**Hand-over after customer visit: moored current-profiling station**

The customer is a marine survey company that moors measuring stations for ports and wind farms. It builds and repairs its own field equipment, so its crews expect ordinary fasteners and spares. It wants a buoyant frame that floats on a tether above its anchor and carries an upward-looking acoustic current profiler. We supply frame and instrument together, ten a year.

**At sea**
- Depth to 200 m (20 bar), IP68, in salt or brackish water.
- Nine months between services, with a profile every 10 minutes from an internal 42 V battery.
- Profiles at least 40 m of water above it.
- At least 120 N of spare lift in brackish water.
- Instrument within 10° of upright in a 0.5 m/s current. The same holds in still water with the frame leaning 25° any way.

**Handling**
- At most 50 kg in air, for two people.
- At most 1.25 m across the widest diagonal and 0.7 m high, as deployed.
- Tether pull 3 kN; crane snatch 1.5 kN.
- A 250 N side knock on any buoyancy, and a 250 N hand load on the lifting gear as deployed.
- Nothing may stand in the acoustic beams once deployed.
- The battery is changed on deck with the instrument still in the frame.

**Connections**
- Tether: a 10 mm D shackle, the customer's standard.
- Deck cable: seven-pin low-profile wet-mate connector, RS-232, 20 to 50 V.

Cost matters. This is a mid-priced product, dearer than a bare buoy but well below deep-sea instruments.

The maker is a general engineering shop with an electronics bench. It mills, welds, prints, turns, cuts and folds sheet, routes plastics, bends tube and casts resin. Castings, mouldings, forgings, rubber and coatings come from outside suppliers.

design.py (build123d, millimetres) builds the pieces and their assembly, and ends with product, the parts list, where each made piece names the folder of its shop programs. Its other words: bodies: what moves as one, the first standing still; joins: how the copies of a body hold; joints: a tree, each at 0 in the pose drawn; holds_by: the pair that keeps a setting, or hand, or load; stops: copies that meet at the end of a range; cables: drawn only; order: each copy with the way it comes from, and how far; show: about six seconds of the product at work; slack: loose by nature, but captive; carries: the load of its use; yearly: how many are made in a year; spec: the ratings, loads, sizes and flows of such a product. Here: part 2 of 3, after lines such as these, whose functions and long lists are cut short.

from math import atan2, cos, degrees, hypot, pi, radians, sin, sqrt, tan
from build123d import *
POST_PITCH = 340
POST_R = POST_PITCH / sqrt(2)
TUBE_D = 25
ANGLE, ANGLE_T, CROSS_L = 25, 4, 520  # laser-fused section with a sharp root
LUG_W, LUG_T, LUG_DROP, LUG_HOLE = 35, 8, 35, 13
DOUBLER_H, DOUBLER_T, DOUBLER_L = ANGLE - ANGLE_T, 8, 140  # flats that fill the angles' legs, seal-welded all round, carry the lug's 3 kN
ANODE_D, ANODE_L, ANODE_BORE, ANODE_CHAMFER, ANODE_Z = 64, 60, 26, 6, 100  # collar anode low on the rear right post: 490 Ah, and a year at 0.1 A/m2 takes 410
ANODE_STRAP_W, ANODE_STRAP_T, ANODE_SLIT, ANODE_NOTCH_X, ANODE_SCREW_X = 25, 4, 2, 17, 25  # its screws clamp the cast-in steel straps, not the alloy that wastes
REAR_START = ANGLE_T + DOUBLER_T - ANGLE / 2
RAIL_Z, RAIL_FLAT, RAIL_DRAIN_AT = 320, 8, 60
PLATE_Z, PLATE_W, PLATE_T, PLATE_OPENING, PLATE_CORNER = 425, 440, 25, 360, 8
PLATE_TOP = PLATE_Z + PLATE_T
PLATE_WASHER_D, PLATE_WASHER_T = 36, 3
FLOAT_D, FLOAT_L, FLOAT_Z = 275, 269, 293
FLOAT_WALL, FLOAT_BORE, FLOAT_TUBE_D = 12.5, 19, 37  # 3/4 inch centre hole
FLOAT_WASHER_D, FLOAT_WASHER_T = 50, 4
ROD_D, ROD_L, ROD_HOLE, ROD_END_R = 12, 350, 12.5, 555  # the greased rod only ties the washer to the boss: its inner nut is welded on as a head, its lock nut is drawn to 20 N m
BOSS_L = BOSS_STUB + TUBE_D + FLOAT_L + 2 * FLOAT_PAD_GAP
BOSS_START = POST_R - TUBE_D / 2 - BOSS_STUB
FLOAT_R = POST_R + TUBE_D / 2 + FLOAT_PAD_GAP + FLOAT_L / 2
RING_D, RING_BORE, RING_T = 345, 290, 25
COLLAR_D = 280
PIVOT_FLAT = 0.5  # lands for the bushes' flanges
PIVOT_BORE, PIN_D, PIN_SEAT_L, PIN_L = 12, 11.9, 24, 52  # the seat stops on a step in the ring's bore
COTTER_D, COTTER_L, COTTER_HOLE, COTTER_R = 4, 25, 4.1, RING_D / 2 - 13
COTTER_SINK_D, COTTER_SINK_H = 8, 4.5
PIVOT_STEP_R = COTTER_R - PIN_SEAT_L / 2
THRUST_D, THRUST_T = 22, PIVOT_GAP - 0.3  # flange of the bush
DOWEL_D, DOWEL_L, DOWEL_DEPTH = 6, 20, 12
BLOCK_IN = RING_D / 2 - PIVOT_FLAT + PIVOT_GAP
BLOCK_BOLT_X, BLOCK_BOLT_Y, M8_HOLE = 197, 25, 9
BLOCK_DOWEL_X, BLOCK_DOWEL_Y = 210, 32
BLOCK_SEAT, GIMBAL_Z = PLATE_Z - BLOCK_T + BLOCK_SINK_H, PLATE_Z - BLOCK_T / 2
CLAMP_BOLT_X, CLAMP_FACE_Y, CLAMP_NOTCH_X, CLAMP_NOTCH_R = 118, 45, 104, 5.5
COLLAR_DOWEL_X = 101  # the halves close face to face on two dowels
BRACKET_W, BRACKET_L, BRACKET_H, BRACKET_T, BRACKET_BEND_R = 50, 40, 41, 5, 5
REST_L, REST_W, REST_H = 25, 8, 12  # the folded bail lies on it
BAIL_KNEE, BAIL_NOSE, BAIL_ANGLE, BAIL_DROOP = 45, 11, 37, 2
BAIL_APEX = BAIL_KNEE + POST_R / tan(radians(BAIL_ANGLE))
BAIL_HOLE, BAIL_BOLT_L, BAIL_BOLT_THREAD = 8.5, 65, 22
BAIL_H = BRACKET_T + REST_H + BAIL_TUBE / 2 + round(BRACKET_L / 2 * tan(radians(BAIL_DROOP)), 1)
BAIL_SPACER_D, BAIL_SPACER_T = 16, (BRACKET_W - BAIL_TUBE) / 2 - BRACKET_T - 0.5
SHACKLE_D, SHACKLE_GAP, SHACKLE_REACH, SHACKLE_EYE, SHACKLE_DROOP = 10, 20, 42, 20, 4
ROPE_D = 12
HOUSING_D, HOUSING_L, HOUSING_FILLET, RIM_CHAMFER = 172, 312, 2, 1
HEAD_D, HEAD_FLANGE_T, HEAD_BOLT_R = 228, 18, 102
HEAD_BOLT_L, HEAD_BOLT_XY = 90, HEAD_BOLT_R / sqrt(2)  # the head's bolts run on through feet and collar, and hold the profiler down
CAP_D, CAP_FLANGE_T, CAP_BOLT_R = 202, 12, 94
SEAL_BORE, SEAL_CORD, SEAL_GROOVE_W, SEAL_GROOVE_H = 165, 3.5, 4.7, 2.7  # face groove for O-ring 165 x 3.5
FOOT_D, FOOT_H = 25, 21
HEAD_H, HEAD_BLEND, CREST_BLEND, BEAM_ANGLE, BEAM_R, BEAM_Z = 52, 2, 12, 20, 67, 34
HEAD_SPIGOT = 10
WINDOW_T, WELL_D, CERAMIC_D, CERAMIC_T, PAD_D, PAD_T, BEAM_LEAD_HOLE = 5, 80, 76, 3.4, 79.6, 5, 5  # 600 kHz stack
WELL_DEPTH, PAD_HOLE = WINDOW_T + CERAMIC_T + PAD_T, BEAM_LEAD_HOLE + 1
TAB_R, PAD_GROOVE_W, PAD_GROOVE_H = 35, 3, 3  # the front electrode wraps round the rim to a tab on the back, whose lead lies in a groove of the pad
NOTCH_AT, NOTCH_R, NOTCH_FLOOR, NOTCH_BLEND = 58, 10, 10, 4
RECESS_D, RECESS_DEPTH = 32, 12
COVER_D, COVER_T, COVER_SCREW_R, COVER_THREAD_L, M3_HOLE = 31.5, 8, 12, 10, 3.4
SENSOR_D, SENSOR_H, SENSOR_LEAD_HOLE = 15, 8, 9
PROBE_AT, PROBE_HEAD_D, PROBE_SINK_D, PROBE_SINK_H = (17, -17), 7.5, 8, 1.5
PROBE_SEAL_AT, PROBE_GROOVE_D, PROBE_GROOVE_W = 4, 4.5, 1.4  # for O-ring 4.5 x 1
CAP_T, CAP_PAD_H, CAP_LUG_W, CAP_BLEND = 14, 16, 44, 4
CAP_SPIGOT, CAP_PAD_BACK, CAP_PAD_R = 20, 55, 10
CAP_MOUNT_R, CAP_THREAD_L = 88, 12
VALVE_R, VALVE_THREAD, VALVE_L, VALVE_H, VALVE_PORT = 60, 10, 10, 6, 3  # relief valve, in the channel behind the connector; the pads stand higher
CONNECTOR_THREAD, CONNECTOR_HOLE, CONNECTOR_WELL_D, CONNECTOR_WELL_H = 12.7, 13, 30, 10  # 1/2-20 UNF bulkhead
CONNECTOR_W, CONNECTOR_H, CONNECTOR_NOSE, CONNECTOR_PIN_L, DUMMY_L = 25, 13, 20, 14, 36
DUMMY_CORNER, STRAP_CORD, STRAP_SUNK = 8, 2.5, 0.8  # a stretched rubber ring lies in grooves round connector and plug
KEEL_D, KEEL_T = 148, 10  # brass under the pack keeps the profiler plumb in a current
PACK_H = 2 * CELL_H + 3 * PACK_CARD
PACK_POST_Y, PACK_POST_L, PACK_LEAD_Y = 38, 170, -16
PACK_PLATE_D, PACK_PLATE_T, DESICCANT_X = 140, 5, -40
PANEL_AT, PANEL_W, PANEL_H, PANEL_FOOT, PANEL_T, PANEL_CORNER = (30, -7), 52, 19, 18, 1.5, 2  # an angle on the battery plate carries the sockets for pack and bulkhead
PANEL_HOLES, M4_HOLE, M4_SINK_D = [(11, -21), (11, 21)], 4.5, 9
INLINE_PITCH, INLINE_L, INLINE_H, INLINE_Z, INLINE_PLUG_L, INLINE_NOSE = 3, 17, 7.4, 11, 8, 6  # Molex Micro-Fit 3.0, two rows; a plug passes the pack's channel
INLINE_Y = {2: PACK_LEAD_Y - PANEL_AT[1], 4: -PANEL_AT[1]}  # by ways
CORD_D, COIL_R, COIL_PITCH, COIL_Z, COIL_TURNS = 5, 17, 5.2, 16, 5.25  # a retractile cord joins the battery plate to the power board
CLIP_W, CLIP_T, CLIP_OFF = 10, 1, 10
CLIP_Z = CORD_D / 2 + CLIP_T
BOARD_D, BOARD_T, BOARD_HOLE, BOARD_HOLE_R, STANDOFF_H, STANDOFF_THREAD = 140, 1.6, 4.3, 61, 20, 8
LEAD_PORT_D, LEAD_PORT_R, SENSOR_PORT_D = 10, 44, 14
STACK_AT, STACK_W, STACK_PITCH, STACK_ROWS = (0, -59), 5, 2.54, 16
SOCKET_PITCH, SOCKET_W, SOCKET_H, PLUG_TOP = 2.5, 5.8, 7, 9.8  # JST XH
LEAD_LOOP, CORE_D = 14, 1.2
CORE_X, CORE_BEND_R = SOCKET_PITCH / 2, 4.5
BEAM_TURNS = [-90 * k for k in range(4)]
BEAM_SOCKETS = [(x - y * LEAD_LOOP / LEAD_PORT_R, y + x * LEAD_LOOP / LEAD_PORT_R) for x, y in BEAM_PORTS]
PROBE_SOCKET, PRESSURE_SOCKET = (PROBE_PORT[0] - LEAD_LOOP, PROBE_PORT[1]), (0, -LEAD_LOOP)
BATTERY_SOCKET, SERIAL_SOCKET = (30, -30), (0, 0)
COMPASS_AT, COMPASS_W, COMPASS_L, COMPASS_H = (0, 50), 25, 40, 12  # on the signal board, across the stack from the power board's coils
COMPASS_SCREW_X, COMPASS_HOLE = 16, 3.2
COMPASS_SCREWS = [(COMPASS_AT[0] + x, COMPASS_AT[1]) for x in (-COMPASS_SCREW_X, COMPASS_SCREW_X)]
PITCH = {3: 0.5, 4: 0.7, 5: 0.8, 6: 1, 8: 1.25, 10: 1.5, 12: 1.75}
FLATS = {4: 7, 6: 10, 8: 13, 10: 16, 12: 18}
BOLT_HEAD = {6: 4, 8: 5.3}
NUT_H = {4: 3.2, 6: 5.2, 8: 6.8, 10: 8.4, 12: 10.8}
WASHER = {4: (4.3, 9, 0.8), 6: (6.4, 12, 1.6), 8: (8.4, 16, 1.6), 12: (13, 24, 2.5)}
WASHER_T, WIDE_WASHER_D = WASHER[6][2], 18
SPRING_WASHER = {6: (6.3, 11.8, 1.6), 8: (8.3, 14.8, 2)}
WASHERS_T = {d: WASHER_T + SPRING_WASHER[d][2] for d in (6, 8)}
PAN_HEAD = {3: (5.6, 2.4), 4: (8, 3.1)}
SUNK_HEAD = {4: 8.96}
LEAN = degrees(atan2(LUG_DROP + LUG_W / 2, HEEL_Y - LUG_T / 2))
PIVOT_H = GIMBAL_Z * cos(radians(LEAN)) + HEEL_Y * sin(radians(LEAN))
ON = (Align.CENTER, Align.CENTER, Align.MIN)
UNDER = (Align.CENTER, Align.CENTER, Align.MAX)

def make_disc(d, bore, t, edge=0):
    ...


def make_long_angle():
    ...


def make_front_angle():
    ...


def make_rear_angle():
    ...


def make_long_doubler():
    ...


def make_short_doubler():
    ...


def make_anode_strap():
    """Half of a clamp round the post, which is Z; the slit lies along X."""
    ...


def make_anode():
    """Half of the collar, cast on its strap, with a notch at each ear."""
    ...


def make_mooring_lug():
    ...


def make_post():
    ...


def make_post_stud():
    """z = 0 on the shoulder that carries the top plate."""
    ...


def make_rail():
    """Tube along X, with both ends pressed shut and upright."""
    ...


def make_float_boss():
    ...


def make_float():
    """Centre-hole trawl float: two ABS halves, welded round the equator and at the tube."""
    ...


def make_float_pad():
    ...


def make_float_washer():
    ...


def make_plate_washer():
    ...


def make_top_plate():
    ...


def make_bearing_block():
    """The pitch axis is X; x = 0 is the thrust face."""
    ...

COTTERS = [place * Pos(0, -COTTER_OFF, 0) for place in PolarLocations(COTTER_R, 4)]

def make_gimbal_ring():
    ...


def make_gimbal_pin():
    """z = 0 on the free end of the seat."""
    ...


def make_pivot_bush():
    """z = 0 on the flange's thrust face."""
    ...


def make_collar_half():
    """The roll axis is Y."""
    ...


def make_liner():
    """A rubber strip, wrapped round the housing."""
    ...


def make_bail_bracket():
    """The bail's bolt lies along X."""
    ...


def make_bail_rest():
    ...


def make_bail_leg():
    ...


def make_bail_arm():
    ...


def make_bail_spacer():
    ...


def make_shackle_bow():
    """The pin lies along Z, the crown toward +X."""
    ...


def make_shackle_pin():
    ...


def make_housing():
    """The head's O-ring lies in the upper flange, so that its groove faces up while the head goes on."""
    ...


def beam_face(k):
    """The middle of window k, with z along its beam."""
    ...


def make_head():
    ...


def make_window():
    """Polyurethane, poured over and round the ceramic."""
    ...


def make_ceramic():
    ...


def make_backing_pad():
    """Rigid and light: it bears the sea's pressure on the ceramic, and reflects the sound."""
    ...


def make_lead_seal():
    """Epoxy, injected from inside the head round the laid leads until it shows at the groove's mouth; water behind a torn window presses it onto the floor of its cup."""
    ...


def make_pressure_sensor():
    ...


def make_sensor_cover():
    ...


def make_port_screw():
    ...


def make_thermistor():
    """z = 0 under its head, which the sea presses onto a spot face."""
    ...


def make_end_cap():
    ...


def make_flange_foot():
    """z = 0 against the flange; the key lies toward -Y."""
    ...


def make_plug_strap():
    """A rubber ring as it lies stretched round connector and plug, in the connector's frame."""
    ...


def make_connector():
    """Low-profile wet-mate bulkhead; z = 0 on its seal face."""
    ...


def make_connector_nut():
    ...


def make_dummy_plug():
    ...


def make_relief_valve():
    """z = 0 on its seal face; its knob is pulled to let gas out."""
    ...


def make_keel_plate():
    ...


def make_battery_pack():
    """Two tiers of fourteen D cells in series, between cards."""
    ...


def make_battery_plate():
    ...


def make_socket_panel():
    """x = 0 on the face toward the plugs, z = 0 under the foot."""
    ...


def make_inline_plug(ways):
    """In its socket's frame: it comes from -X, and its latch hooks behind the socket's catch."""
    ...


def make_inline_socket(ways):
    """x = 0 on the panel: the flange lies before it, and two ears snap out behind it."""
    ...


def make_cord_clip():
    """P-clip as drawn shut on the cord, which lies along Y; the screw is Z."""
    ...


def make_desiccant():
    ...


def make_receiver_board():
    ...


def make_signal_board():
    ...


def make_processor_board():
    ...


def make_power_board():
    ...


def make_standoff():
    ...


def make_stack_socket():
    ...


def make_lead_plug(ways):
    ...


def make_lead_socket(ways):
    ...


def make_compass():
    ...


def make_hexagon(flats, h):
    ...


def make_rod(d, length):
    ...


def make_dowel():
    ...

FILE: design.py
def make_hex_bolt(d, length):
    with BuildPart() as bolt:
        add([make_hexagon(FLATS[d], BOLT_HEAD[d]), make_rod(d, length)])
    return bolt.part


def make_cap_screw(d, length):
    with BuildPart() as screw:
        Cylinder(FLATS[d] / 2, d, align=ON)
        chamfer(screw.edges().sort_by(Axis.Z)[-1], FLATS[d] / 20)
        add(make_rod(d, length))
        with BuildSketch(Plane.XY.offset(d)):
            RegularPolygon(0.375 * d, 6, major_radius=False)
        extrude(amount=-0.55 * d, mode=Mode.SUBTRACT)
    return screw.part


def make_countersunk_screw(d, length):
    r = SUNK_HEAD[d] / 2
    with BuildPart() as screw:
        Cone(d / 2, r, r - d / 2, align=UNDER)
        add(make_rod(d, length))
        with BuildSketch():
            RegularPolygon(0.31 * d, 6, major_radius=False)
        extrude(amount=-0.45 * d, mode=Mode.SUBTRACT)
    return screw.part


def make_pan_screw(d, length):
    across, h = PAN_HEAD[d]
    with BuildPart() as screw:
        Cylinder(across / 2, h, align=ON)
        fillet(screw.edges().sort_by(Axis.Z)[-1], h / 2)
        add(make_rod(d, length))
        with Locations(*[Pos(0, 0, h) * Rot(0, 0, turn) for turn in (0, 90)]):
            Box(d, d / 4, h / 2, align=UNDER, mode=Mode.SUBTRACT)
    return screw.part


def make_nut(d):
    with BuildPart() as nut:
        add(make_hexagon(FLATS[d], NUT_H[d]))
        Hole(d / 2)
    return nut.part


def make_lock_nut(d):
    with BuildPart() as nut:
        add(make_hexagon(FLATS[d], NUT_H[d]))
        with Locations((0, 0, NUT_H[d])):
            Cone(0.47 * FLATS[d], 0.4 * FLATS[d], max(0.3 * d, 1.8), align=ON)
        Hole(d / 2)
    return nut.part


def make_dome_nut(d):
    r = 0.473 * FLATS[d]
    with BuildPart() as nut:
        add(make_hexagon(FLATS[d], 0.8 * d))
        with BuildSketch(Plane.XZ) as dome:
            Rectangle(r, 2 * d, align=Align.MIN)
            fillet(dome.vertices().sort_by_distance((r, 2 * d, 0))[0], r - 0.25)
        revolve(axis=Axis.Z)
        Cylinder(d / 2, 1.2 * d, align=ON, mode=Mode.SUBTRACT)
    return nut.part


def make_wing_nut(d):
    with BuildPart() as nut:
        Cone(d, 0.8 * d, 1.3 * d, align=ON)
        with BuildSketch(Plane.XZ):
            Polygon((0.7 * d, 0.3 * d), (2.5 * d, 2.3 * d), (1.7 * d, 2.6 * d), (0.7 * d, 1.3 * d), align=None)
            mirror(about=Plane.YZ)
        extrude(amount=0.2 * d, both=True)
        Hole(d / 2)
    return nut.part


def make_washer(d):
    bore, across, t = WASHER[d]
    return make_disc(across, bore, t)


def make_spring_washer(d):
    """Split ring, as pressed flat."""
    bore, across, t = SPRING_WASHER[d]
    with BuildPart() as washer:
        add(make_disc(across, bore, t))
        Box(across, t / 2, t, align=(Align.MIN, Align.CENTER, Align.MIN), mode=Mode.SUBTRACT)
    return washer.part


def make_o_ring(bore, cord):
    with BuildPart() as ring:
        Torus((bore + cord) / 2, cord / 2)
    return ring.part


# ---- Places

FLIP, ALONG_X, ALONG_Y = Rot(180, 0, 0), Rot(0, 90, 0), Rot(-90, 0, 0)
GIMBAL = Pos(0, 0, PIVOT_H)
CAGE = GIMBAL * Rot(-LEAN, 0, 0) * Pos(0, 0, -GIMBAL_Z)
CORNERS = [CAGE * Rot(0, 0, 45 + 90 * k) for k in range(4)]  # rear right, rear left, front left, front right
POSTS = [corner * Pos(POST_R, 0, 0) for corner in CORNERS]
RODS = [corner * Pos(0, 0, FLOAT_Z) * ALONG_X for corner in CORNERS]
SIDES = [CAGE * Rot(0, 0, 90 * k) for k in range(4)]
ANGLE_SEAT = Pos(0, -ANGLE / 2, ANGLE) * ALONG_Y
DOUBLER_SEAT = Pos(0, REAR_START, DOUBLER_H / 2) * Rot(90, 0, 0)
ANODE = POSTS[0] * Pos(0, 0, ANODE_Z)
ANODE_HALVES = [ANODE * Rot(0, 0, turn) for turn in (0, 180)]
ANODE_SCREWS = [ANODE * Pos(x, 0, 0) * ALONG_Y for x in (-ANODE_SCREW_X, ANODE_SCREW_X)]
LUG = CAGE * Pos(0, 0, -LUG_DROP) * Rot(90, 0, 0)
SHACKLE = LUG * Rot(0, 0, -SHACKLE_DROOP)
BRACKETS = [CORNERS[0] * Pos(x, 0, PLATE_TOP) for x in (POST_R, -POST_R)]
BAIL = CORNERS[0] * Pos(0, 0, PLATE_TOP + BAIL_H) * Rot(-BAIL_DROOP, 0, 0)
BAIL_HALVES = [BAIL * Rot(0, turn, 0) * Pos(POST_R, 0, 0) for turn in (0, 180)]
BLOCK_BOLTS = [side * Pos(BLOCK_BOLT_X, y, 0) for side in SIDES[::2] for y in (-BLOCK_BOLT_Y, BLOCK_BOLT_Y)]
BLOCK_DOWELS = [side * Pos(BLOCK_DOWEL_X, y, PLATE_Z) for side in SIDES[::2] for y in (-BLOCK_DOWEL_Y, BLOCK_DOWEL_Y)]
PITCH_PINS = [GIMBAL * Rot(0, 0, turn) * ALONG_X for turn in (0, 180)]
ROLL_PINS = [GIMBAL * Rot(0, 0, turn) * ALONG_X for turn in (90, 270)]
CLAMP_BOLTS = [GIMBAL * Pos(x, 0, 0) * ALONG_Y for x in (CLAMP_BOLT_X, -CLAMP_BOLT_X)]
HEAD = GIMBAL * Pos(0, 0, RING_T / 2 + FOOT_H + HEAD_FLANGE_T)
COLLAR_UNDER = -HEAD_FLANGE_T - FOOT_H - RING_T
HOUSING = HEAD * Pos(0, 0, -HOUSING_L)
CAP = HOUSING * Rot(0, 0, 45)
VALVE = CAP * Pos(-VALVE_R, 0, -CAP_T) * FLIP
BEAMS = [HEAD * beam_face(k) for k in range(4)]
HEAD_BOLTS = [HEAD * place for place in PolarLocations(HEAD_BOLT_R, 4, 45)]
FEET = [Pos(at.position) * Rot(0, 0, 0 if at.position.Y > 0 else 180) for at in HEAD_BOLTS]
CAP_BOLTS = [CAP * place for place in PolarLocations(CAP_BOLT_R, 4)]
RECESS = HEAD * Pos(0, 0, HEAD_H - RECESS_DEPTH)
PROBE = HEAD * Pos(*PROBE_AT, HEAD_H - PROBE_SINK_H)
KEEL = CAP * Pos(0, 0, CAP_SPIGOT)
PACK = KEEL * Pos(0, 0, KEEL_T)
PACK_POSTS = [PACK * place for place in PolarLocations(PACK_POST_Y, 2, 90)]
PACK_TOP = PACK * Pos(0, 0, PACK_H + PACK_PLATE_T)
PANEL = PACK_TOP * Pos(*PANEL_AT)
PANEL_SEATS = [PANEL * Pos(*at, PANEL_T) for at in PANEL_HOLES]
INLINE = {ways: PANEL * Pos(0, y, INLINE_Z) for ways, y in INLINE_Y.items()}
DECKS = [HEAD * FLIP * Pos(0, 0, HEAD_SPIGOT + k * (STANDOFF_H + BOARD_T)) for k in range(5)]  # the head's underside, then each board's parts side
STANDOFFS = list(PolarLocations(BOARD_HOLE_R, 4, 45))
CLIPS = [PANEL_SEATS[1] * Rot(0, 0, -90), DECKS[4] * STANDOFFS[1]]
TWO_WAY = [*[DECKS[1] * Pos(*at) * Rot(0, 0, turn) for at, turn in zip(BEAM_SOCKETS, BEAM_TURNS)], DECKS[1] * Pos(*PROBE_SOCKET), DECKS[4] * Pos(*BATTERY_SOCKET)]
FOUR_WAY = [DECKS[1] * Pos(*PRESSURE_SOCKET), DECKS[4] * Pos(*SERIAL_SOCKET)]


def up(z):
    return Pos(0, 0, z)


if __name__ == "__main__":
    post, stud, rail, ball, float_pad = make_post(), make_post_stud(), make_rail(), make_float(), make_float_pad()
    float_washer, plate_washer, float_rod, boss, doubler = make_float_washer(), make_plate_washer(), make_rod(ROD_D, ROD_L), make_float_boss(), make_short_doubler()
    spring6, spring8, wide_washer, lock6 = make_spring_washer(6), make_spring_washer(8), make_disc(WIDE_WASHER_D, WASHER[6][0], WASHER_T), make_lock_nut(6)
    dowel, lead_seal, anode_screw, compass_screw = make_dowel(), make_lead_seal(), make_cap_screw(6, 20), make_pan_screw(3, 6)
    anode, anode_strap, clip, panel_screw = make_anode(), make_anode_strap(), make_cord_clip(), make_countersunk_screw(4, 16)
    washer4, washer12, lock4 = make_washer(4), make_washer(12), make_lock_nut(4)
    bracket, rest, leg, arm, spacer = make_bail_bracket(), make_bail_rest(), make_bail_leg(), make_bail_arm(), make_bail_spacer()
    block, pin, bush, collar, foot = make_bearing_block(), make_gimbal_pin(), make_pivot_bush(), make_collar_half(), make_flange_foot()
    window, ceramic, pad, standoff, stack = make_window(), make_ceramic(), make_backing_pad(), make_standoff(), make_stack_socket()
    washer6, washer8, nut6, nut12, dome, wing = make_washer(6), make_washer(8), make_nut(6), make_nut(12), make_dome_nut(8), make_wing_nut(6)
    lock8, lock10, lock12, cotter = make_lock_nut(8), make_lock_nut(10), make_lock_nut(12), make_cap_screw(COTTER_D, COTTER_L)
    bail_bolt, block_bolt, head_bolt, cap_bolt = make_hex_bolt(8, BAIL_BOLT_L), make_hex_bolt(8, 60), make_hex_bolt(6, HEAD_BOLT_L), make_hex_bolt(6, 40)
    clamp_bolt, pack_post, cover_screw, board_screw = make_cap_screw(8, 110), make_rod(6, PACK_POST_L), make_pan_screw(3, 16), make_pan_screw(4, 10)
    seal, socket2, plug2, socket4, plug4 = make_o_ring(SEAL_BORE, SEAL_CORD), make_lead_socket(2), make_lead_plug(2), make_lead_socket(4), make_lead_plug(4)
    assembly = Compound(children=[
        CORNERS[3] * ANGLE_SEAT * make_long_angle(),  # Long angle-1
        CORNERS[0] * ANGLE_SEAT * make_front_angle(),  # Front angle-1
        CORNERS[0] * ANGLE_SEAT * make_rear_angle(),  # Rear angle-1
        CORNERS[3] * DOUBLER_SEAT * make_long_doubler(),  # Long doubler-1
        *[CORNERS[0] * DOUBLER_SEAT * Pos(x, 0, 0) * doubler for x in (-(ANGLE + DOUBLER_L) / 2, REAR_START + DOUBLER_L / 2)],  # Short doubler
        LUG * up(-LUG_T / 2) * make_mooring_lug(),  # Mooring lug-1
        *[at * anode for at in ANODE_HALVES],  # Anode
        *[at * anode_strap for at in ANODE_HALVES],  # Anode strap
        *[at * up(ANODE_SLIT / 2 + ANODE_STRAP_T) * anode_screw for at in ANODE_SCREWS],  # Anode screw
        *[at * FLIP * up(ANODE_SLIT / 2 + ANODE_STRAP_T) * lock6 for at in ANODE_SCREWS],  # Anode nut
        *[at * up(ANGLE) * post for at in POSTS],  # Post
        *[at * up(PLATE_Z) * stud for at in POSTS],  # Post stud
        *[side * Pos(0, POST_PITCH / 2, RAIL_Z) * rail for side in SIDES],  # Rail
        *[at * up(BOSS_START) * boss for at in RODS],  # Float boss
        *[at * up(ROD_END_R - ROD_L) * FLIP * float_rod for at in RODS],  # Float rod
        *[at * up(BOSS_START) * FLIP * washer12 for at in RODS],  # Rod washer
        *[at * up(BOSS_START - WASHER[12][2]) * FLIP * Rot(0, 0, 90) * nut12 for at in RODS],  # Rod nut
        *[at * up(BOSS_START + BOSS_L) * float_washer for at in RODS],  # Float washer
        *[at * up(FLOAT_R) * turn * up(FLOAT_L / 2) * float_pad for turn in (FLIP, Rot()) for at in RODS],  # Float pad
        *[at * up(FLOAT_R) * ball for at in RODS],  # Float
        *[at * up(BOSS_START + BOSS_L + FLOAT_WASHER_T) * lock12 for at in RODS],  # Float nut
        CAGE * up(PLATE_Z) * make_top_plate(),  # Top plate-1
        *[at * up(PLATE_TOP) * plate_washer for at in POSTS[1::2]],  # Plate washer
        *[at * up(PLATE_TOP + t) * Rot(0, 0, 90) * lock10 for at, t in zip(POSTS, 2 * (BRACKET_T, PLATE_WASHER_T))],  # Stud nut
        *[at * bracket for at in BRACKETS],  # Bail bracket
        *[at * Pos(0, (BRACKET_L - REST_W) / 2, BRACKET_T + REST_H / 2) * rest for at in BRACKETS],  # Bail rest
        *[at * Rot(0, 0, 90) * leg for at in BAIL_HALVES],  # Bail leg
        *[at * Pos(0, BAIL_KNEE, 0) * Rot(0, 0, 90 + BAIL_ANGLE) * arm for at in BAIL_HALVES],  # Bail arm
        *[at * Rot(0, turn, 0) * up(BRACKET_W / 2 - BRACKET_T - BAIL_SPACER_T) * spacer for at in BAIL_HALVES for turn in (90, -90)],  # Bail spacer
        *[at * ALONG_X * up(BRACKET_W / 2) * bail_bolt for at in BAIL_HALVES],  # Bail bolt
        *[at * ALONG_X * FLIP * up(BRACKET_W / 2) * lock8 for at in BAIL_HALVES],  # Bail nut
        SHACKLE * make_shackle_bow(),  # Shackle bow-1
        SHACKLE * Rot(0, 0, 60) * make_shackle_pin(),  # Shackle pin-1
        *[side * Pos(BLOCK_IN, 0, GIMBAL_Z) * block for side in SIDES[::2]],  # Bearing block
        *[at * up(-DOWEL_L / 2) * dowel for at in BLOCK_DOWELS],  # Block dowel
        *[at * up(BLOCK_SEAT - WASHERS_T[8]) * FLIP * block_bolt for at in BLOCK_BOLTS],  # Block bolt
        *[at * up(BLOCK_SEAT - WASHERS_T[8]) * spring8 for at in BLOCK_BOLTS],  # Block spring washer
        *[at * up(z) * washer8 for z in (BLOCK_SEAT - WASHER_T, PLATE_TOP) for at in BLOCK_BOLTS],  # Block washer
        *[at * up(PLATE_TOP + WASHER_T) * dome for at in BLOCK_BOLTS],  # Dome nut
        GIMBAL * make_gimbal_ring(),  # Gimbal ring-1
        *[at * up(PIVOT_STEP_R) * FLIP * pin for at in PITCH_PINS],  # Gimbal pin
        *[at * up(PIVOT_STEP_R + PIN_SEAT_L) * pin for at in ROLL_PINS],  # Gimbal pin
        *[at * up(BLOCK_IN - THRUST_T) * bush for at in PITCH_PINS],  # Pivot bush
        *[at * up(COLLAR_D / 2 - PIVOT_FLAT + THRUST_T) * FLIP * bush for at in ROLL_PINS],  # Pivot bush
        *[GIMBAL * at * up(RING_T / 2 - COTTER_SINK_H) * cotter for at in COTTERS],  # Cotter screw
        *[GIMBAL * at * FLIP * up(RING_T / 2 - COTTER_SINK_H) * washer4 for at in COTTERS],  # Cotter washer
        *[GIMBAL * at * FLIP * up(RING_T / 2 - COTTER_SINK_H + WASHER[4][2]) * lock4 for at in COTTERS],  # Cotter nut
        *[GIMBAL * Rot(0, 0, turn) * collar for turn in (0, 180)],  # Collar half
        *[GIMBAL * Pos(x, -DOWEL_L / 2, 0) * ALONG_Y * dowel for x in (COLLAR_DOWEL_X, -COLLAR_DOWEL_X)],  # Collar dowel
        *[at * FLIP * up(CLAMP_FACE_Y + WASHER_T) * clamp_bolt for at in CLAMP_BOLTS],  # Collar bolt
        *[at * turn * up(CLAMP_FACE_Y) * washer8 for turn in (FLIP, Rot()) for at in CLAMP_BOLTS],  # Collar washer
        *[at * up(CLAMP_FACE_Y + WASHER_T) * lock8 for at in CLAMP_BOLTS],  # Collar nut
        GIMBAL * up(-RING_T / 2) * Rot(0, 0, -90) * make_liner(),  # Liner-1
        HOUSING * make_housing(),  # Housing-1
        HEAD * make_head(),  # Head-1
        *[at * up(-WELL_DEPTH) * lead_seal for at in BEAMS],  # Lead seal
        *[at * up(-WELL_DEPTH) * pad for at in BEAMS],  # Backing pad
        *[at * up(PAD_T - WELL_DEPTH) * ceramic for at in BEAMS],  # Ceramic
        *[at * window for at in BEAMS],  # Window
        RECESS * up(-SENSOR_H) * make_pressure_sensor(),  # Pressure sensor-1
        RECESS * up(-SENSOR_H / 2) * make_o_ring(12, 1.5),  # Sensor seal-1
        RECESS * make_sensor_cover(),  # Sensor cover-1
        *[RECESS * at * up(COVER_T) * cover_screw for at in PolarLocations(COVER_SCREW_R, 2, 45)],  # Cover screw
        RECESS * up(COVER_T) * make_port_screw(),  # Port screw-1
        PROBE * make_thermistor(),  # Thermistor-1
        PROBE * up(-PROBE_SEAL_AT) * make_o_ring(PROBE_GROOVE_D, 1),  # Probe seal-1
        *[at * up(-SEAL_GROOVE_H / 2) * seal for at in (HEAD, CAP)],  # Housing seal
        *[at * up(NOTCH_FLOOR + WASHER_T) * head_bolt for at in HEAD_BOLTS],  # Head bolt
        *[at * up(z) * washer6 for z in (NOTCH_FLOOR, -HEAD_FLANGE_T - WASHER_T) for at in HEAD_BOLTS],  # Head washer
        *[at * up(-HEAD_FLANGE_T - WASHERS_T[6]) * spring6 for at in HEAD_BOLTS],  # Head spring washer
        *[at * up(-HEAD_FLANGE_T - WASHERS_T[6]) * FLIP * nut6 for at in FEET],  # Head nut
        *[at * up(-HEAD_FLANGE_T) * foot for at in FEET],  # Flange foot
        *[at * up(COLLAR_UNDER) * FLIP * wide_washer for at in HEAD_BOLTS],  # Foot washer
        *[at * up(COLLAR_UNDER - WASHER_T) * FLIP * lock6 for at in HEAD_BOLTS],  # Foot nut
        CAP * make_end_cap(),  # End cap-1
        *[at * up(-CAP_T - WASHER_T) * FLIP * cap_bolt for at in CAP_BOLTS],  # Cap bolt
        *[at * up(z) * washer6 for z in (-CAP_T - WASHER_T, CAP_FLANGE_T) for at in CAP_BOLTS],  # Cap washer
        *[at * up(CAP_FLANGE_T + WASHER_T) * spring6 for at in CAP_BOLTS],  # Cap spring washer
        *[at * up(CAP_FLANGE_T + WASHERS_T[6]) * nut6 for at in CAP_BOLTS],  # Cap nut
        CAP * up(-CAP_T) * make_connector(),  # Connector-1
        CAP * up(-CAP_T - 0.6) * make_o_ring(16, 1.5),  # Connector seal-1
        VALVE * make_relief_valve(),  # Relief valve-1
        VALVE * up(0.6) * make_o_ring(12, 1.5),  # Valve seal-1
        KEEL * up(-CONNECTOR_WELL_H) * make_connector_nut(),  # Connector nut-1
        CAP * Pos(CONNECTOR_NOSE, 0, -CAP_T) * make_dummy_plug(),  # Dummy plug-1
        CAP * up(-CAP_T) * make_plug_strap(),  # Plug strap-1
        *[at * up(PACK_POST_L - KEEL_T - CAP_THREAD_L) * pack_post for at in PACK_POSTS],  # Battery post
        KEEL * make_keel_plate(),  # Keel plate-1
        PACK * make_battery_pack(),  # Battery pack-1
        PACK * up(PACK_H) * make_battery_plate(),  # Battery plate-1
        *[at * up(PACK_H + PACK_PLATE_T) * washer6 for at in PACK_POSTS],  # Battery washer
        *[at * up(PACK_H + PACK_PLATE_T + WASHER_T) * spring6 for at in PACK_POSTS],  # Battery spring washer
        *[at * up(PACK_H + PACK_PLATE_T + WASHERS_T[6]) * Rot(0, 0, 90) * wing for at in PACK_POSTS],  # Wing nut
        PACK_TOP * Pos(DESICCANT_X, 0, 0) * make_desiccant(),  # Desiccant-1
        PANEL * make_socket_panel(),  # Socket panel-1
        *[at * up(-PANEL_T - PACK_PLATE_T) * FLIP * panel_screw for at in PANEL_SEATS],  # Panel screw
        *[at * up(z) * lock4 for at, z in zip(PANEL_SEATS, (0, 2 * CLIP_T))],  # Panel nut
        INLINE[2] * make_inline_socket(2),  # Battery socket-1
        INLINE[2] * make_inline_plug(2),  # Battery plug-1
        INLINE[4] * make_inline_socket(4),  # Bulkhead socket-1
        INLINE[4] * make_inline_plug(4),  # Bulkhead plug-1
        *[at * clip for at in CLIPS],  # Cord clip
        *[deck * at * standoff for deck in DECKS[:4] for at in STANDOFFS],  # Standoff
        DECKS[1] * up(-BOARD_T) * make_receiver_board(),  # Receiver board-1
        DECKS[2] * up(-BOARD_T) * make_signal_board(),  # Signal board-1
        DECKS[3] * up(-BOARD_T) * make_processor_board(),  # Processor board-1
        DECKS[4] * up(-BOARD_T) * make_power_board(),  # Power board-1
        *[DECKS[4] * at * up(z) * board_screw for at, z in zip(STANDOFFS, (0, 2 * CLIP_T, 0, 0))],  # Board screw
        *[deck * Pos(*STACK_AT) * stack for deck in DECKS[1:]],  # Stack socket

        DECKS[2] * Pos(*COMPASS_AT) * make_compass(),  # Compass-1
        *[DECKS[2] * Pos(*at, -BOARD_T) * FLIP * compass_screw for at in COMPASS_SCREWS],  # Compass screw
        *[at * socket2 for at in TWO_WAY],  # Two-way socket
        *[at * plug2 for at in TWO_WAY],  # Two-way plug
        *[at * socket4 for at in FOUR_WAY],  # Four-way socket
        *[at * plug4 for at in FOUR_WAY],  # Four-way plug
    ])


# ---- Product


def point(place, x=0, y=0, z=0):
    return [round(v, 3) for v in (place * Pos(x, y, z)).position]


def way(place, x=0, y=0, z=0):
    return [round(v, 5) for v in (place * Pos(x, y, z)).position - place.position]


def copies(name, last, first=1):
    return [f"{name}-{k}" for k in range(first, last + 1)]


def made(name, material, finish, **more):
    return {name: {"folder": name.lower().replace(" ", "_"), "material": material, "finish": finish, **more}}


def thread(male, d, start, end, pitch=None, x=0, y=0):
    return {"male": male, "d": d, "pitch": pitch or PITCH[d], "from": [x, y, start], "to": [x, y, end]}


def put(names, place=GIMBAL, x=0, y=0, z=1, travel=60):
    return {"put": [names] if isinstance(names, str) else names, "from": way(place, x, y, z), "travel": travel}


def put_round(name, first, places, z):
    """Small parts that come in sideways beside the housing, and then go along their bolt."""
    return [{"put": [f"{name}-{k}"], "path": [[0, 0, z], way(at, x=50)]} for k, at in enumerate(places, first)]


def lead(d, finish, body, *stations):
    """A cable through (place, point, heading) stations on one body."""
    return {"d": d, "finish": finish, "through": [[body, point(place, *at), way(place, *heading)] for place, at, heading in stations]}


def cores(colours, stations, plug):
    """The cores of a lead in the profiler, side by side through (place, point, heading, across) stations, each into its own way of the plug."""
    shifts = [SOCKET_PITCH * (k - (len(colours) - 1) / 2) for k in range(len(colours))]
    stations = [*stations, (plug, (0, 0, PLUG_TOP), DOWN, (1, 0))]
    return [lead(CORE_D, f"{colour} plastic", "profiler", *[(Pos(Vector(*across) * shift) * place, at, heading) for place, at, heading, across in stations])
            for colour, shift in zip(colours, shifts)]


def board_lead(colours, source, port, socket):
    """A lead from the head, through a port of the receiver board and over into its plug."""
    x, y = ((b - a) / LEAD_LOOP for a, b in zip(port, socket))
    crown = [(a + b) / 2 for a, b in zip(port, socket)]
    loop = [(DECKS[1], (*port, 0), UP), (DECKS[1], (*port, PLUG_TOP), UP), (DECKS[1], (*crown, PLUG_TOP + LEAD_LOOP / 2), (x, y, 0))]
    return cores(colours, [(*station, (abs(y), abs(x))) for station in source + loop], DECKS[1] * Pos(*socket))


def core(colour, *stations):
    return lead(CORE_D, f"{colour} plastic", "profiler", *stations)


def beam_lead(beam, turn):
    """Red from the middle of a ceramic's back; black from its tab, along the pad's groove; both through the head and over into their plug."""
    floor, deck = beam * up(-WELL_DEPTH), DECKS[1] * Rot(0, 0, turn) * Pos(LEAD_PORT_R, 0, 0)
    back = [(floor, (-CORE_X, 0, PAD_T), DOWN)]
    front = [*[(floor, (x, 0, CORE_BEND_R), (-1, 0, 0)) for x in (TAB_R, CORE_X + CORE_BEND_R)], (floor, (CORE_X, 0, 0), DOWN)]
    return [core(colour, *start, (beam, (x, 0, -HEAD_H), DOWN), (deck, (x, 0, 0), UP), (deck, (x, 0, PLUG_TOP), UP),
                 (deck, (x, LEAD_LOOP / 2, PLUG_TOP + LEAD_LOOP / 2), (0, 1, 0)), (deck, (x, LEAD_LOOP, PLUG_TOP), DOWN))
            for colour, start, x in zip(PAIR, (back, front), (-CORE_X, CORE_X))]


def contacts(ways):
    """An in-line connector's contacts, as (y, z)."""
    return [(INLINE_PITCH * (k // 2 - (ways - 2) / 4), INLINE_PITCH * (k % 2 - 0.5)) for k in range(ways)]


def pigtail(colours, start):
    """Short cores that rise from z = start in the pack's frame, through the battery plate and over into their in-line plug."""
    plug, back = INLINE[len(colours)], -INLINE_L / 2 - INLINE_PLUG_L
    rise = plug * Pos(-PANEL_AT[0], 0, -INLINE_Z)
    return [core(colour, *[(rise, (-z, y, h), UP) for h in (start - PACK_H - PACK_PLATE_T, -1)], (plug, (back, y, z), (1, 0, 0))) for colour, (y, z) in zip(colours, contacts(len(colours)))]


def coiled_cord():
    """From the clip on the battery plate, up its coil, and through the clip on the power board: the jacket, and the six cores at each end."""
    low, high = (PACK_TOP.inverse() * clip * Pos(-CLIP_OFF, 0, CLIP_Z) for clip in CLIPS)
    (x0, y0, z0), (x1, y1, z1), steps = low.position, high.position, round(8 * COIL_TURNS)
    lift, coil = z1 - COIL_Z - COIL_PITCH * COIL_TURNS, []
    for k in range(steps + 1):
        turn, last = radians(90 + 45 * k), max(k + 8 - steps, 0) / 8  # the last turn opens out to the clip
        at = (x1 + COIL_R * (1 + cos(turn)), y1 + COIL_R * sin(turn) + last * CLIP_W / 2, COIL_Z + COIL_PITCH * k / 8 + last * lift)
        coil.append((at, (-sin(turn), cos(turn), COIL_PITCH / (2 * pi * COIL_R) * (k < steps))))
    start, end = (x0 + CLIP_W, y0, z0), (x1 + 2 * COIL_R, y1 - CLIP_W / 2 - COIL_R, z1 - 2)
    path = [(start, (-1, 0, 0)), ((x0 - CLIP_W, y0, z0), (-1, 0, 0)), ((0, COIL_R, COIL_Z - 5), (-1, 0, 0.3)), ((-COIL_R, COIL_R, COIL_Z - 1), (-1, 0, 0.1)), *coil,
            ((x1, y1 - CLIP_W / 2, z1), (0, -1, 0)), ((x1 + COIL_R, *end[1:]), (1, 0, 0)), (end, (1, 0, 0))]
    leads, lay = [lead(CORD_D, BLACK, "profiler", *[(PACK_TOP, *station) for station in path])], iter(PolarLocations(CORE_D, 6))
    for colours, plug in ((PAIR, TWO_WAY[-1]), (QUAD[::-1], FOUR_WAY[-1])):
        ways = len(colours)
        for k, (colour, (y, z)) in enumerate(zip(colours, contacts(ways))):
            across, x = (0, *tuple(next(lay).position)[:2]), SOCKET_PITCH * (k - (ways - 1) / 2)
            bend = (INLINE[ways], (INLINE_L + 2 * INLINE_PITCH + y + ways, y + LEAD_LOOP, z), (0, -1, 0))
            leads += [core(colour, (PACK_TOP * Pos(start), across, (1, 0, 0)), bend, (INLINE[ways], (INLINE_L / 2, y, z), (-1, 0, 0))),
                      core(colour, (PACK_TOP * Pos(end), across, (1, 0, 0)), (plug, (x, LEAD_LOOP / 2, PLUG_TOP + LEAD_LOOP / 2), (0, -1, 0)), (plug, (x, 0, PLUG_TOP), DOWN))]
    return leads


STEEL, ACETAL, TITANIUM = "stainless steel 316", "acetal (POM)", "titanium grade 2"  # what is welded is the low-carbon 316L
BRIGHT, WHITE, BLACK, BLUE, ROPE = "stainless steel", "#f4f4f0 plastic", "black plastic", "#1660dc plastic", "#5cc8a4 plastic"
A4, TI = {"material": STEEL, "finish": BRIGHT}, {"material": TITANIUM, "finish": "titanium"}
SHACKLE_NAME, XH2, XH4 = "D shackle 10 mm, A4, screw pin, WLL 1000 kg", "JST XH 2-way connector, 3 A 250 V", "JST XH 4-way connector, 3 A 250 V"
ANODE_NAME = f"clamp-on collar anode for {TUBE_D} mm tube, Al-Zn-In, 0.3 kg, two halves cast on 316 straps"
FIT2, FIT4 = (f"Molex Micro-Fit 3.0 {ways}-way latching connector, panel mount, 5 A 250 V" for ways in (2, 4))
UP, DOWN, FLOOR = (0, 0, 1), (0, 0, -1), Pos(0, 0, ROPE_D / 2)
PAIR, QUAD = ("red", "black"), ("red", "black", "white", "yellow")
APEX = BAIL * Pos(0, BAIL_APEX, 0)
TETHER = [((-10, -175), (-1, -0.4)), ((-70, -190), (-1, 0)), ((-135, -165), (-1, 1)), ((-195, -85), (-1, 1.3)), ((-260, -30), (-1, 0.7))]
LIFTING_EYE = [((0, -2, -24), (0, -1, 0)), ((0, -42, 16), UP), ((5, -70, 160), (0.1, 0, 1)), ((22, -35, 200), (0.3, 1, 0)), ((22, 0, 160), DOWN), ((0, 38, 16), DOWN), ((0, 0, -24), (0, -1, 0))]
MOUSING = [((0, 0, 28), (0.9, -0.5, 0)), ((16, -5.5, 15), DOWN), ((16, 0, 9.5), (0, 1, 0)), ((16, 5.5, 15), UP), ((2, 12, 27), (-1, 0, 0)), ((-2, 1, 28), (0.9, -0.5, 0))]
PITCH_RANGE, ROLL_RANGE, BAIL_RANGE = [-47.5, 14], [-28.5, 28.5], [0, 187]  # pitch: 31 degrees to each side of the leaning cage

RING_BODY = ["Gimbal ring-1", *copies("Gimbal pin", 4), *copies("Cotter screw", 4), *copies("Cotter washer", 4), *copies("Cotter nut", 4)]
PROFILER_BODY = copies("Pivot bush", 4, 3) + [name for piece, count in {
    "Collar half": 2, "Collar bolt": 2, "Collar washer": 4, "Collar nut": 2, "Liner": 1, "Housing": 1, "Head": 1, "Backing pad": 4, "Ceramic": 4, "Window": 4,
    "Pressure sensor": 1, "Sensor seal": 1, "Sensor cover": 1, "Cover screw": 2, "Port screw": 1, "Thermistor": 1, "Housing seal": 2, "Head bolt": 4, "Head washer": 8,
    "Head spring washer": 4, "Cap spring washer": 4, "Battery spring washer": 2, "Collar dowel": 2, "Foot washer": 4, "Foot nut": 4,
    "Lead seal": 4, "Probe seal": 1, "Plug strap": 1, "Keel plate": 1, "Compass screw": 2, "Relief valve": 1, "Valve seal": 1,
    "Socket panel": 1, "Panel screw": 2, "Panel nut": 2, "Battery socket": 1, "Battery plug": 1, "Bulkhead socket": 1, "Bulkhead plug": 1, "Cord clip": 2,
    "Head nut": 4, "Flange foot": 4, "End cap": 1, "Cap bolt": 4, "Cap washer": 8, "Cap nut": 4, "Connector": 1, "Connector seal": 1, "Connector nut": 1, "Dummy plug": 1,
    "Battery post": 2, "Battery pack": 1, "Battery plate": 1, "Battery washer": 2, "Wing nut": 2, "Desiccant": 1, "Standoff": 16, "Receiver board": 1, "Signal board": 1,
    "Processor board": 1, "Power board": 1, "Board screw": 4, "Stack socket": 4, "Compass": 1, "Two-way socket": 6, "Two-way plug": 6, "Four-way socket": 2, "Four-way plug": 2,
}.items() for name in copies(piece, count)]

# A plug is listed with its socket, but goes in with its lead before the next board or the housing covers it
# The receiver's four trimmers are peaked on the carrier, with the ceramics plugged in, before the signal board goes on
BOARD_PARTS = {
    "Receiver board": [["Stack socket-1"], *[[f"Two-way socket-{k}", f"Two-way plug-{k}"] for k in range(1, 6)], ["Four-way socket-1", "Four-way plug-1"]],
    "Signal board": [["Stack socket-2"], ["Compass-1"]],
    "Processor board": [["Stack socket-3"]],
    "Power board": [["Stack socket-4"], ["Two-way socket-6", "Two-way plug-6"], ["Four-way socket-2", "Four-way plug-2"]],
}
BOARD_SCREWS = {"Signal board": [put(copies("Compass screw", 2))]}

CAGE_STEPS = [
    {"put": ["Long angle-1"]}, put("Long doubler-1", CAGE, z=-1), put("Front angle-1", CORNERS[2], 1, 0, 0), put("Rear angle-1", CORNERS[0], 1, 0, 0),
    put(copies("Short doubler", 2), CAGE, z=-1), put("Mooring lug-1", CAGE, z=-1),
    put(copies("Post", 4), CAGE), put(copies("Post stud", 4), CAGE), *[put(f"Float boss-{k}", at) for k, at in enumerate(RODS, 1)],
    *[put(f"Rail-{k}", side, 0, 1, 0) for k, side in enumerate(SIDES, 1)],
    *[put([f"Anode-{k}", f"Anode strap-{k}"], at, 0, 1, 0, 40) for k, at in enumerate(ANODE_HALVES, 1)],
    put(copies("Anode screw", 2), ANODE, 0, 1, 0, 50), put(copies("Anode nut", 2), ANODE, 0, -1, 0, 40),
]
HEAD_STEPS = [
    {"put": ["Head-1"]},
    *[step for k, at in enumerate(BEAMS, 1) for step in (
        {"group": f"stack {k}", "steps": [{"put": [f"Backing pad-{k}"]}, put(f"Ceramic-{k}", at)]}, put(f"@stack {k}", at),
        *[{"put": [f"{resin}-{k}"], "in_place": "poured"} for resin in ("Lead seal", "Window")])],
    {"group": "pressure cell", "steps": [{"put": ["Pressure sensor-1"]}, put("Sensor seal-1")]}, put("@pressure cell"),
    put("Sensor cover-1"), put(copies("Cover screw", 2)), put("Port screw-1"),
    {"group": "probe", "steps": [{"put": ["Thermistor-1"]}, put("Probe seal-1", z=-1)]}, put("@probe"),
    *[step for k, (board, parts) in enumerate(BOARD_PARTS.items()) for step in (
        put(copies("Standoff", 4 * k + 4, 4 * k + 1), z=-1),
        {"group": board.lower(), "steps": [{"put": [f"{board}-1"]}, *[put(part, z=-1) for part in parts], *BOARD_SCREWS.get(board, [])]}, put(f"@{board.lower()}", z=-1))],
    put("Cord clip-2", z=-1), put(copies("Board screw", 4), z=-1),
]
PLATE_STEPS = [
    {"put": ["Battery plate-1"]},
    {"group": "sockets", "steps": [{"put": ["Socket panel-1"]}, *[put([f"{name} socket-1", f"{name} plug-1"], PANEL, -1, 0, 0, 20) for name in ("Battery", "Bulkhead")]]},
    put("@sockets"), put(copies("Panel screw", 2), z=-1), put("Cord clip-1"), put(copies("Panel nut", 2)),
]
CAP_STEPS = [
    {"put": ["End cap-1"]}, {"group": "bulkhead", "steps": [{"put": ["Connector-1"]}, put("Connector seal-1")]}, put("@bulkhead", z=-1), put("Connector nut-1"),
    {"group": "valve", "steps": [{"put": ["Relief valve-1"]}, put("Valve seal-1")]}, put("@valve", z=-1),
    put("Dummy plug-1", CAP, 1, 0, 0, 90), {"put": ["Plug strap-1"], "in_place": "opened"}, put("Housing seal-2"),
    put(copies("Battery post", 2)), put("Keel plate-1", travel=170), put("Battery pack-1", travel=160), {"group": "plate", "steps": PLATE_STEPS}, put("@plate"),
    put(copies("Battery washer", 2)), put(copies("Battery spring washer", 2)), put(copies("Wing nut", 2)), put("Desiccant-1"),
]
PROFILER_STEPS = [
    {"put": ["Housing-1"]}, {"put": ["Liner-1"], "in_place": "wound"},
    {"group": "end cap", "steps": CAP_STEPS}, put("@end cap", z=-1, travel=200),
    put(copies("Cap washer", 4), z=-1), put(copies("Cap bolt", 4), z=-1),
    *put_round("Cap washer", 5, CAP_BOLTS, 20), *put_round("Cap spring washer", 1, CAP_BOLTS, 20), *put_round("Cap nut", 1, CAP_BOLTS, 20),
    put("Housing seal-1"), {"group": "head", "steps": HEAD_STEPS}, put("@head", travel=150),
    put(copies("Head washer", 4)), put(copies("Head bolt", 4), travel=110),
    *[step for name, first in (("Head washer", 5), ("Head spring washer", 1), ("Head nut", 1), ("Flange foot", 1)) for step in put_round(name, first, HEAD_BOLTS, -65)],
    put("Collar half-1", y=1, z=0, travel=120), put(copies("Collar dowel", 2), y=-1, z=0), put("Collar half-2", y=-1, z=0, travel=120),
    put(copies("Collar washer", 2), y=-1, z=0), put(copies("Collar bolt", 2), y=-1, z=0, travel=140), put(copies("Collar washer", 4, 3), y=1, z=0), put(copies("Collar nut", 2), y=1, z=0),
    *put_round("Foot washer", 1, HEAD_BOLTS, -25), *put_round("Foot nut", 1, HEAD_BOLTS, -25), *[put(f"Pivot bush-{k}", at) for k, at in enumerate(ROLL_PINS, 3)],
]
GIMBAL_STEPS = [
    *PROFILER_STEPS, put("Gimbal ring-1", travel=130),
    *[put(f"Gimbal pin-{k}", at, travel=70) for k, at in enumerate(PITCH_PINS + ROLL_PINS, 1)],
    put(copies("Cotter screw", 4)), put(copies("Cotter washer", 4), z=-1), put(copies("Cotter nut", 4), z=-1),
    *[step for k, at in enumerate(PITCH_PINS, 1) for step in (
        {"group": f"block {k}", "steps": [{"put": [f"Bearing block-{k}"]}, put(f"Pivot bush-{k}", at, z=-1), put(copies("Block dowel", 2 * k, 2 * k - 1), CAGE)]}, put(f"@block {k}", at))],
    put("Top plate-1", CAGE, travel=150), put(copies("Block washer", 4), CAGE, z=-1), put(copies("Block spring washer", 4), CAGE, z=-1),
    put(copies("Block bolt", 4), CAGE, z=-1, travel=70), put(copies("Block washer", 8, 5), CAGE), put(copies("Dome nut", 4), CAGE),
]
BAIL_STEPS = [
    *[step for k in (1, 2) for step in ({"group": f"bracket {k}", "steps": [{"put": [f"Bail bracket-{k}"]}, put(f"Bail rest-{k}", CAGE)]}, put(f"@bracket {k}", CAGE))],
    put(copies("Plate washer", 2), CAGE), put(copies("Stud nut", 4), CAGE),
    {"group": "bail", "steps": [{"put": ["Bail arm-1"]}, put("Bail arm-2", BAIL), put(copies("Bail leg", 2), BAIL)]}, put("@bail", CAGE, travel=100), put(copies("Bail spacer", 4), CAGE),
    *[step for k, at in enumerate(BAIL_HALVES, 1) for step in (put(f"Bail bolt-{k}", at, 1, 0, 0, 70), put(f"Bail nut-{k}", at, -1, 0, 0, 20))],
]
FLOAT_STEPS = [step for k, at in enumerate(RODS, 1) for step in (
    {"group": f"rod {k}", "steps": [{"put": [f"Float rod-{k}"]}, put(f"Rod nut-{k}", at, z=-1, travel=20), put(f"Rod washer-{k}", at, travel=ROD_L)]},
    {"put": [f"@rod {k}"], "path": [way(at, z=-ROD_L), way(CAGE, z=250)]},
    *[put(name, at, travel=320) for name in (f"Float pad-{k}", f"Float-{k}", f"Float pad-{k + 4}", f"Float washer-{k}", f"Float nut-{k}")])]

product = {
    "name": "Gimballed current profiler in a four-float mooring frame",
    "yearly": 10,
    "pieces": {
        **made("Long angle", STEEL, BRIGHT), **made("Front angle", STEEL, BRIGHT), **made("Rear angle", STEEL, BRIGHT), **made("Mooring lug", STEEL, BRIGHT),
        **made("Long doubler", STEEL, BRIGHT), **made("Short doubler", STEEL, BRIGHT), **made("Float boss", STEEL, BRIGHT),
        **made("Post", STEEL, BRIGHT), **made("Post stud", STEEL, BRIGHT), **made("Rail", STEEL, BRIGHT),
        **made("Float washer", STEEL, BRIGHT), **made("Plate washer", STEEL, BRIGHT), **made("Float pad", "rubber EPDM", "black rubber"),
        **made("Bail bracket", STEEL, BRIGHT), **made("Bail rest", STEEL, BRIGHT), **made("Bail leg", STEEL, BRIGHT), **made("Bail arm", STEEL, BRIGHT),
        **made("Top plate", ACETAL, WHITE), **made("Bearing block", ACETAL, WHITE), **made("Gimbal ring", ACETAL, WHITE), **made("Collar half", ACETAL, WHITE),
        **made("Gimbal pin", STEEL, BRIGHT), **made("Pivot bush", ACETAL, BLACK), **made("Bail spacer", ACETAL, BLACK),
        **made("Liner", "rubber EPDM", "#23409a rubber"), **made("Housing", "PVC", WHITE), **made("Head", "PVC", BLUE),
        **made("End cap", "PVC", BLUE, threads=[
            *[thread(False, 6, CAP_SPIGOT, CAP_SPIGOT - CAP_THREAD_L - 2, y=y) for y in (PACK_POST_Y, -PACK_POST_Y)],
            thread(False, VALVE_THREAD, -CAP_T, VALVE_L + 2 - CAP_T, x=-VALVE_R)]),
        **made("Flange foot", ACETAL, BLACK), **made("Sensor cover", ACETAL, BLACK), **made("Battery plate", "ABS", "grey plastic"),
        **made("Keel plate", "brass C260", "brass"), **made("Socket panel", "aluminium 5052-H32", "aluminium"),
        **made("Backing pad", "phenolic laminate", "#d9c9a0 plastic"),
        **made("Receiver board", "FR4", "green plastic"), **made("Signal board", "FR4", "green plastic"),
        **made("Processor board", "FR4", "green plastic"), **made("Power board", "FR4", "green plastic"),
        "Float": {"bought": f"centre-hole trawl float {FLOAT_D} mm, {FLOAT_BORE} mm hole, 600 m working depth", "material": "ABS", "finish": "#f7b614 plastic", "grams": 3050},
        "Float rod": {"bought": f"ROD M{ROD_D}x{ROD_L}", **A4}, "Rod nut": {"bought": "ISO4032 M12", **A4}, "Rod washer": {"bought": "ISO7089 M12", **A4},
        "Float nut": {"bought": "ISO10511 M12", **A4},
        "Anode": {"bought": ANODE_NAME, "material": "aluminium anode alloy", "finish": "aluminium", "grams": 155}, "Anode strap": {"bought": ANODE_NAME, **A4, "grams": 55},
        "Anode screw": {"bought": "ISO4762 M6x20", **A4}, "Anode nut": {"bought": "ISO10511 M6", **A4},
        "Block dowel": {"bought": f"ISO2338 {DOWEL_D}x{DOWEL_L}", **A4}, "Collar dowel": {"bought": f"ISO2338 {DOWEL_D}x{DOWEL_L}", **A4},
        "Foot washer": {"bought": "DIN9021 M6 wide washer", **A4, "grams": 2.8}, "Foot nut": {"bought": "ISO10511 M6", **A4},
        "Stud nut": {"bought": "ISO10511 M10", **A4}, "Bail nut": {"bought": "ISO10511 M8", **A4},
        "Bail bolt": {"bought": f"ISO4014 M8x{BAIL_BOLT_L} hexagon bolt with plain shank, A4-80", **A4, "grams": 31, "threads": [thread(True, 8, BAIL_BOLT_THREAD - BAIL_BOLT_L, -BAIL_BOLT_L)]},
        "Block spring washer": {"bought": "DIN127 B8 spring washer", **A4, "grams": 1.6}, "Battery spring washer": {"bought": "DIN127 B6 spring washer", **A4, "grams": 0.8},
        "Head spring washer": {"bought": "DIN127 B6 spring washer", **TI, "grams": 0.5}, "Cap spring washer": {"bought": "DIN127 B6 spring washer", **TI, "grams": 0.5},
        "Block bolt": {"bought": "ISO4017 M8x60", **A4}, "Block washer": {"bought": "ISO7089 M8", **A4}, "Dome nut": {"bought": "DIN1587 M8", **A4},
        "Cotter screw": {"bought": f"ISO4762 M{COTTER_D}x{COTTER_L}", **A4}, "Cotter washer": {"bought": f"ISO7089 M{COTTER_D}", **A4}, "Cotter nut": {"bought": f"ISO10511 M{COTTER_D}", **A4},
        "Collar bolt": {"bought": "ISO4762 M8x110", **A4}, "Collar washer": {"bought": "ISO7089 M8", **A4}, "Collar nut": {"bought": "ISO10511 M8", **A4},
        "Shackle bow": {"bought": SHACKLE_NAME, **A4, "grams": 85, "threads": [thread(False, SHACKLE_D, -SHACKLE_GAP / 2, -SHACKLE_GAP / 2 - SHACKLE_D)]},
        "Shackle pin": {"bought": SHACKLE_NAME, **A4, "grams": 33, "threads": [thread(True, SHACKLE_D, -SHACKLE_GAP / 2, -SHACKLE_GAP / 2 - SHACKLE_D)]},
        "Head bolt": {"bought": f"ISO4017 M6x{HEAD_BOLT_L}", **TI}, "Head washer": {"bought": "ISO7089 M6", **TI}, "Head nut": {"bought": "ISO4032 M6", **TI},
        "Cap bolt": {"bought": "ISO4017 M6x40", **TI}, "Cap washer": {"bought": "ISO7089 M6", **TI}, "Cap nut": {"bought": "ISO4032 M6", **TI},
        "Cover screw": {"bought": "ISO7045 M3x16", **TI}, "Board screw": {"bought": "ISO7045 M4x10", **A4},
        "Panel screw": {"bought": "ISO10642 M4x16", **A4}, "Panel nut": {"bought": "ISO10511 M4", **A4},
        "Cord clip": {"bought": f"nylon P-clip for {CORD_D} mm cable, M4", "material": "PA6", "finish": "white plastic", "grams": 0.5},
        "Battery socket": {"bought": FIT2, "material": "PA6", "finish": BLACK, "grams": 1}, "Battery plug": {"bought": FIT2, "material": "PA6", "finish": BLACK, "grams": 0.6},
        "Bulkhead socket": {"bought": FIT4, "material": "PA6", "finish": BLACK, "grams": 1.5}, "Bulkhead plug": {"bought": FIT4, "material": "PA6", "finish": BLACK, "grams": 1},
        "Compass screw": {"bought": "ISO7045 M3x6", "material": "brass", "finish": "brass"},
        "Battery post": {"bought": f"ROD M6x{PACK_POST_L}", **A4}, "Battery washer": {"bought": "ISO7089 M6", **A4}, "Wing nut": {"bought": "DIN315 M6", **A4},
        "Housing seal": {"bought": f"ORING {SEAL_BORE}x{SEAL_CORD}", "material": "rubber EPDM"},
        "Sensor seal": {"bought": "ORING 12x1.5", "material": "rubber EPDM"}, "Connector seal": {"bought": "ORING 16x1.5", "material": "rubber EPDM"},
        "Relief valve": {"bought": f"pressure relief valve M{VALVE_THREAD}, titanium, sprung, with a knob to pull it open, for 20 bar from outside", **TI, "grams": 13,
                         "threads": [thread(True, VALVE_THREAD, 0, -VALVE_L)]},
        "Valve seal": {"bought": "ORING 12x1.5", "material": "rubber EPDM"},
        "Probe seal": {"bought": f"ORING {PROBE_GROOVE_D}x1", "material": "rubber EPDM"},
        "Plug strap": {"bought": f"retaining ring for the dummy plug, rubber, 48 x {STRAP_CORD}", "material": "rubber EPDM", "finish": "black rubber", "grams": 1},
        # The resins are bought by the tin, and each window and lead seal is poured in its place
        "Lead seal": {"bought": "two-part epoxy potting resin", "material": "resin", "finish": BLACK, "grams": 1},
        "Window": {"bought": "two-part polyurethane casting resin, acoustic grade", "material": "resin", "finish": "#b52a14 plastic", "grams": 36},
        "Ceramic": {"bought": "PZT-4 piezo disc 76 mm, 600 kHz, silvered, wrap-around electrode, with two leads", "material": "ceramic", "finish": "silver", "grams": 117},
        "Pressure sensor": {"bought": "pressure sensor 15 mm, 20 bar, 3.3 V, I2C", **TI, "grams": 7},
        "Thermistor": {"bought": "NTC 10k temperature sensor in a 6 mm titanium probe", **TI, "grams": 2},
        "Port screw": {"bought": f"vented cheese-head screw M4x{COVER_T}, copper", "material": "copper", "finish": "copper", "grams": 1, "threads": [thread(True, 4, 0, -COVER_T)]},
        "Connector": {"bought": "wet-mate bulkhead connector, low profile, 7 pins, 300 V 6 A", "material": "brass", "finish": "black rubber", "grams": 55,
                      "threads": [thread(True, CONNECTOR_THREAD, CAP_T, CAP_T + CAP_SPIGOT - 1, 1.27)]},
        "Connector nut": {"bought": "jam nut 1/2-20 UNF", "material": "brass", "finish": "brass", "grams": 9, "threads": [thread(False, CONNECTOR_THREAD, 0, 6, 1.27)]},
        "Dummy plug": {"bought": "wet-mate dummy plug, low profile, 7 sockets", "material": "rubber CR", "finish": "black rubber", "grams": 15},
        "Battery pack": {"bought": "alkaline battery pack, 28 D cells, 42 V 450 Wh, with 3 A fuse", "finish": "#30343c plastic", "grams": 4100},
        "Desiccant": {"bought": "silica gel bag 20 g, self-adhesive", "finish": "white plastic", "grams": 20},
        "Standoff": {"bought": "hexagon standoff M4x20, male-female", "material": "brass", "finish": "brass", "grams": 7,
                     "threads": [thread(True, 4, 0, -STANDOFF_THREAD), thread(False, 4, STANDOFF_H, STANDOFF_H - STANDOFF_THREAD - 2)]},
        "Stack socket": {"bought": f"stack-through header 2 x {STACK_ROWS}, {STACK_PITCH} mm, 3 A a pin", "finish": BLACK, "grams": 8},
        "Compass": {"bought": "fluxgate compass and tilt sensor module, 3.3 V, I2C", "finish": BLACK, "grams": 18,
                    "threads": [thread(False, 3, 0, COMPASS_H / 2, x=x) for x in (-COMPASS_SCREW_X, COMPASS_SCREW_X)]},
        "Two-way socket": {"bought": XH2, "finish": "white plastic", "grams": 0.3}, "Two-way plug": {"bought": XH2, "finish": "white plastic", "grams": 0.2},
        "Four-way socket": {"bought": XH4, "finish": "white plastic", "grams": 0.5}, "Four-way plug": {"bought": XH4, "finish": "white plastic", "grams": 0.4},
    },
    "bodies": {
        "cage": ["Long angle-1"], "ring": RING_BODY, "profiler": PROFILER_BODY,
        "bail": [*copies("Bail leg", 2), *copies("Bail arm", 2)], "shackle": ["Shackle bow-1", "Shackle pin-1"],
    },
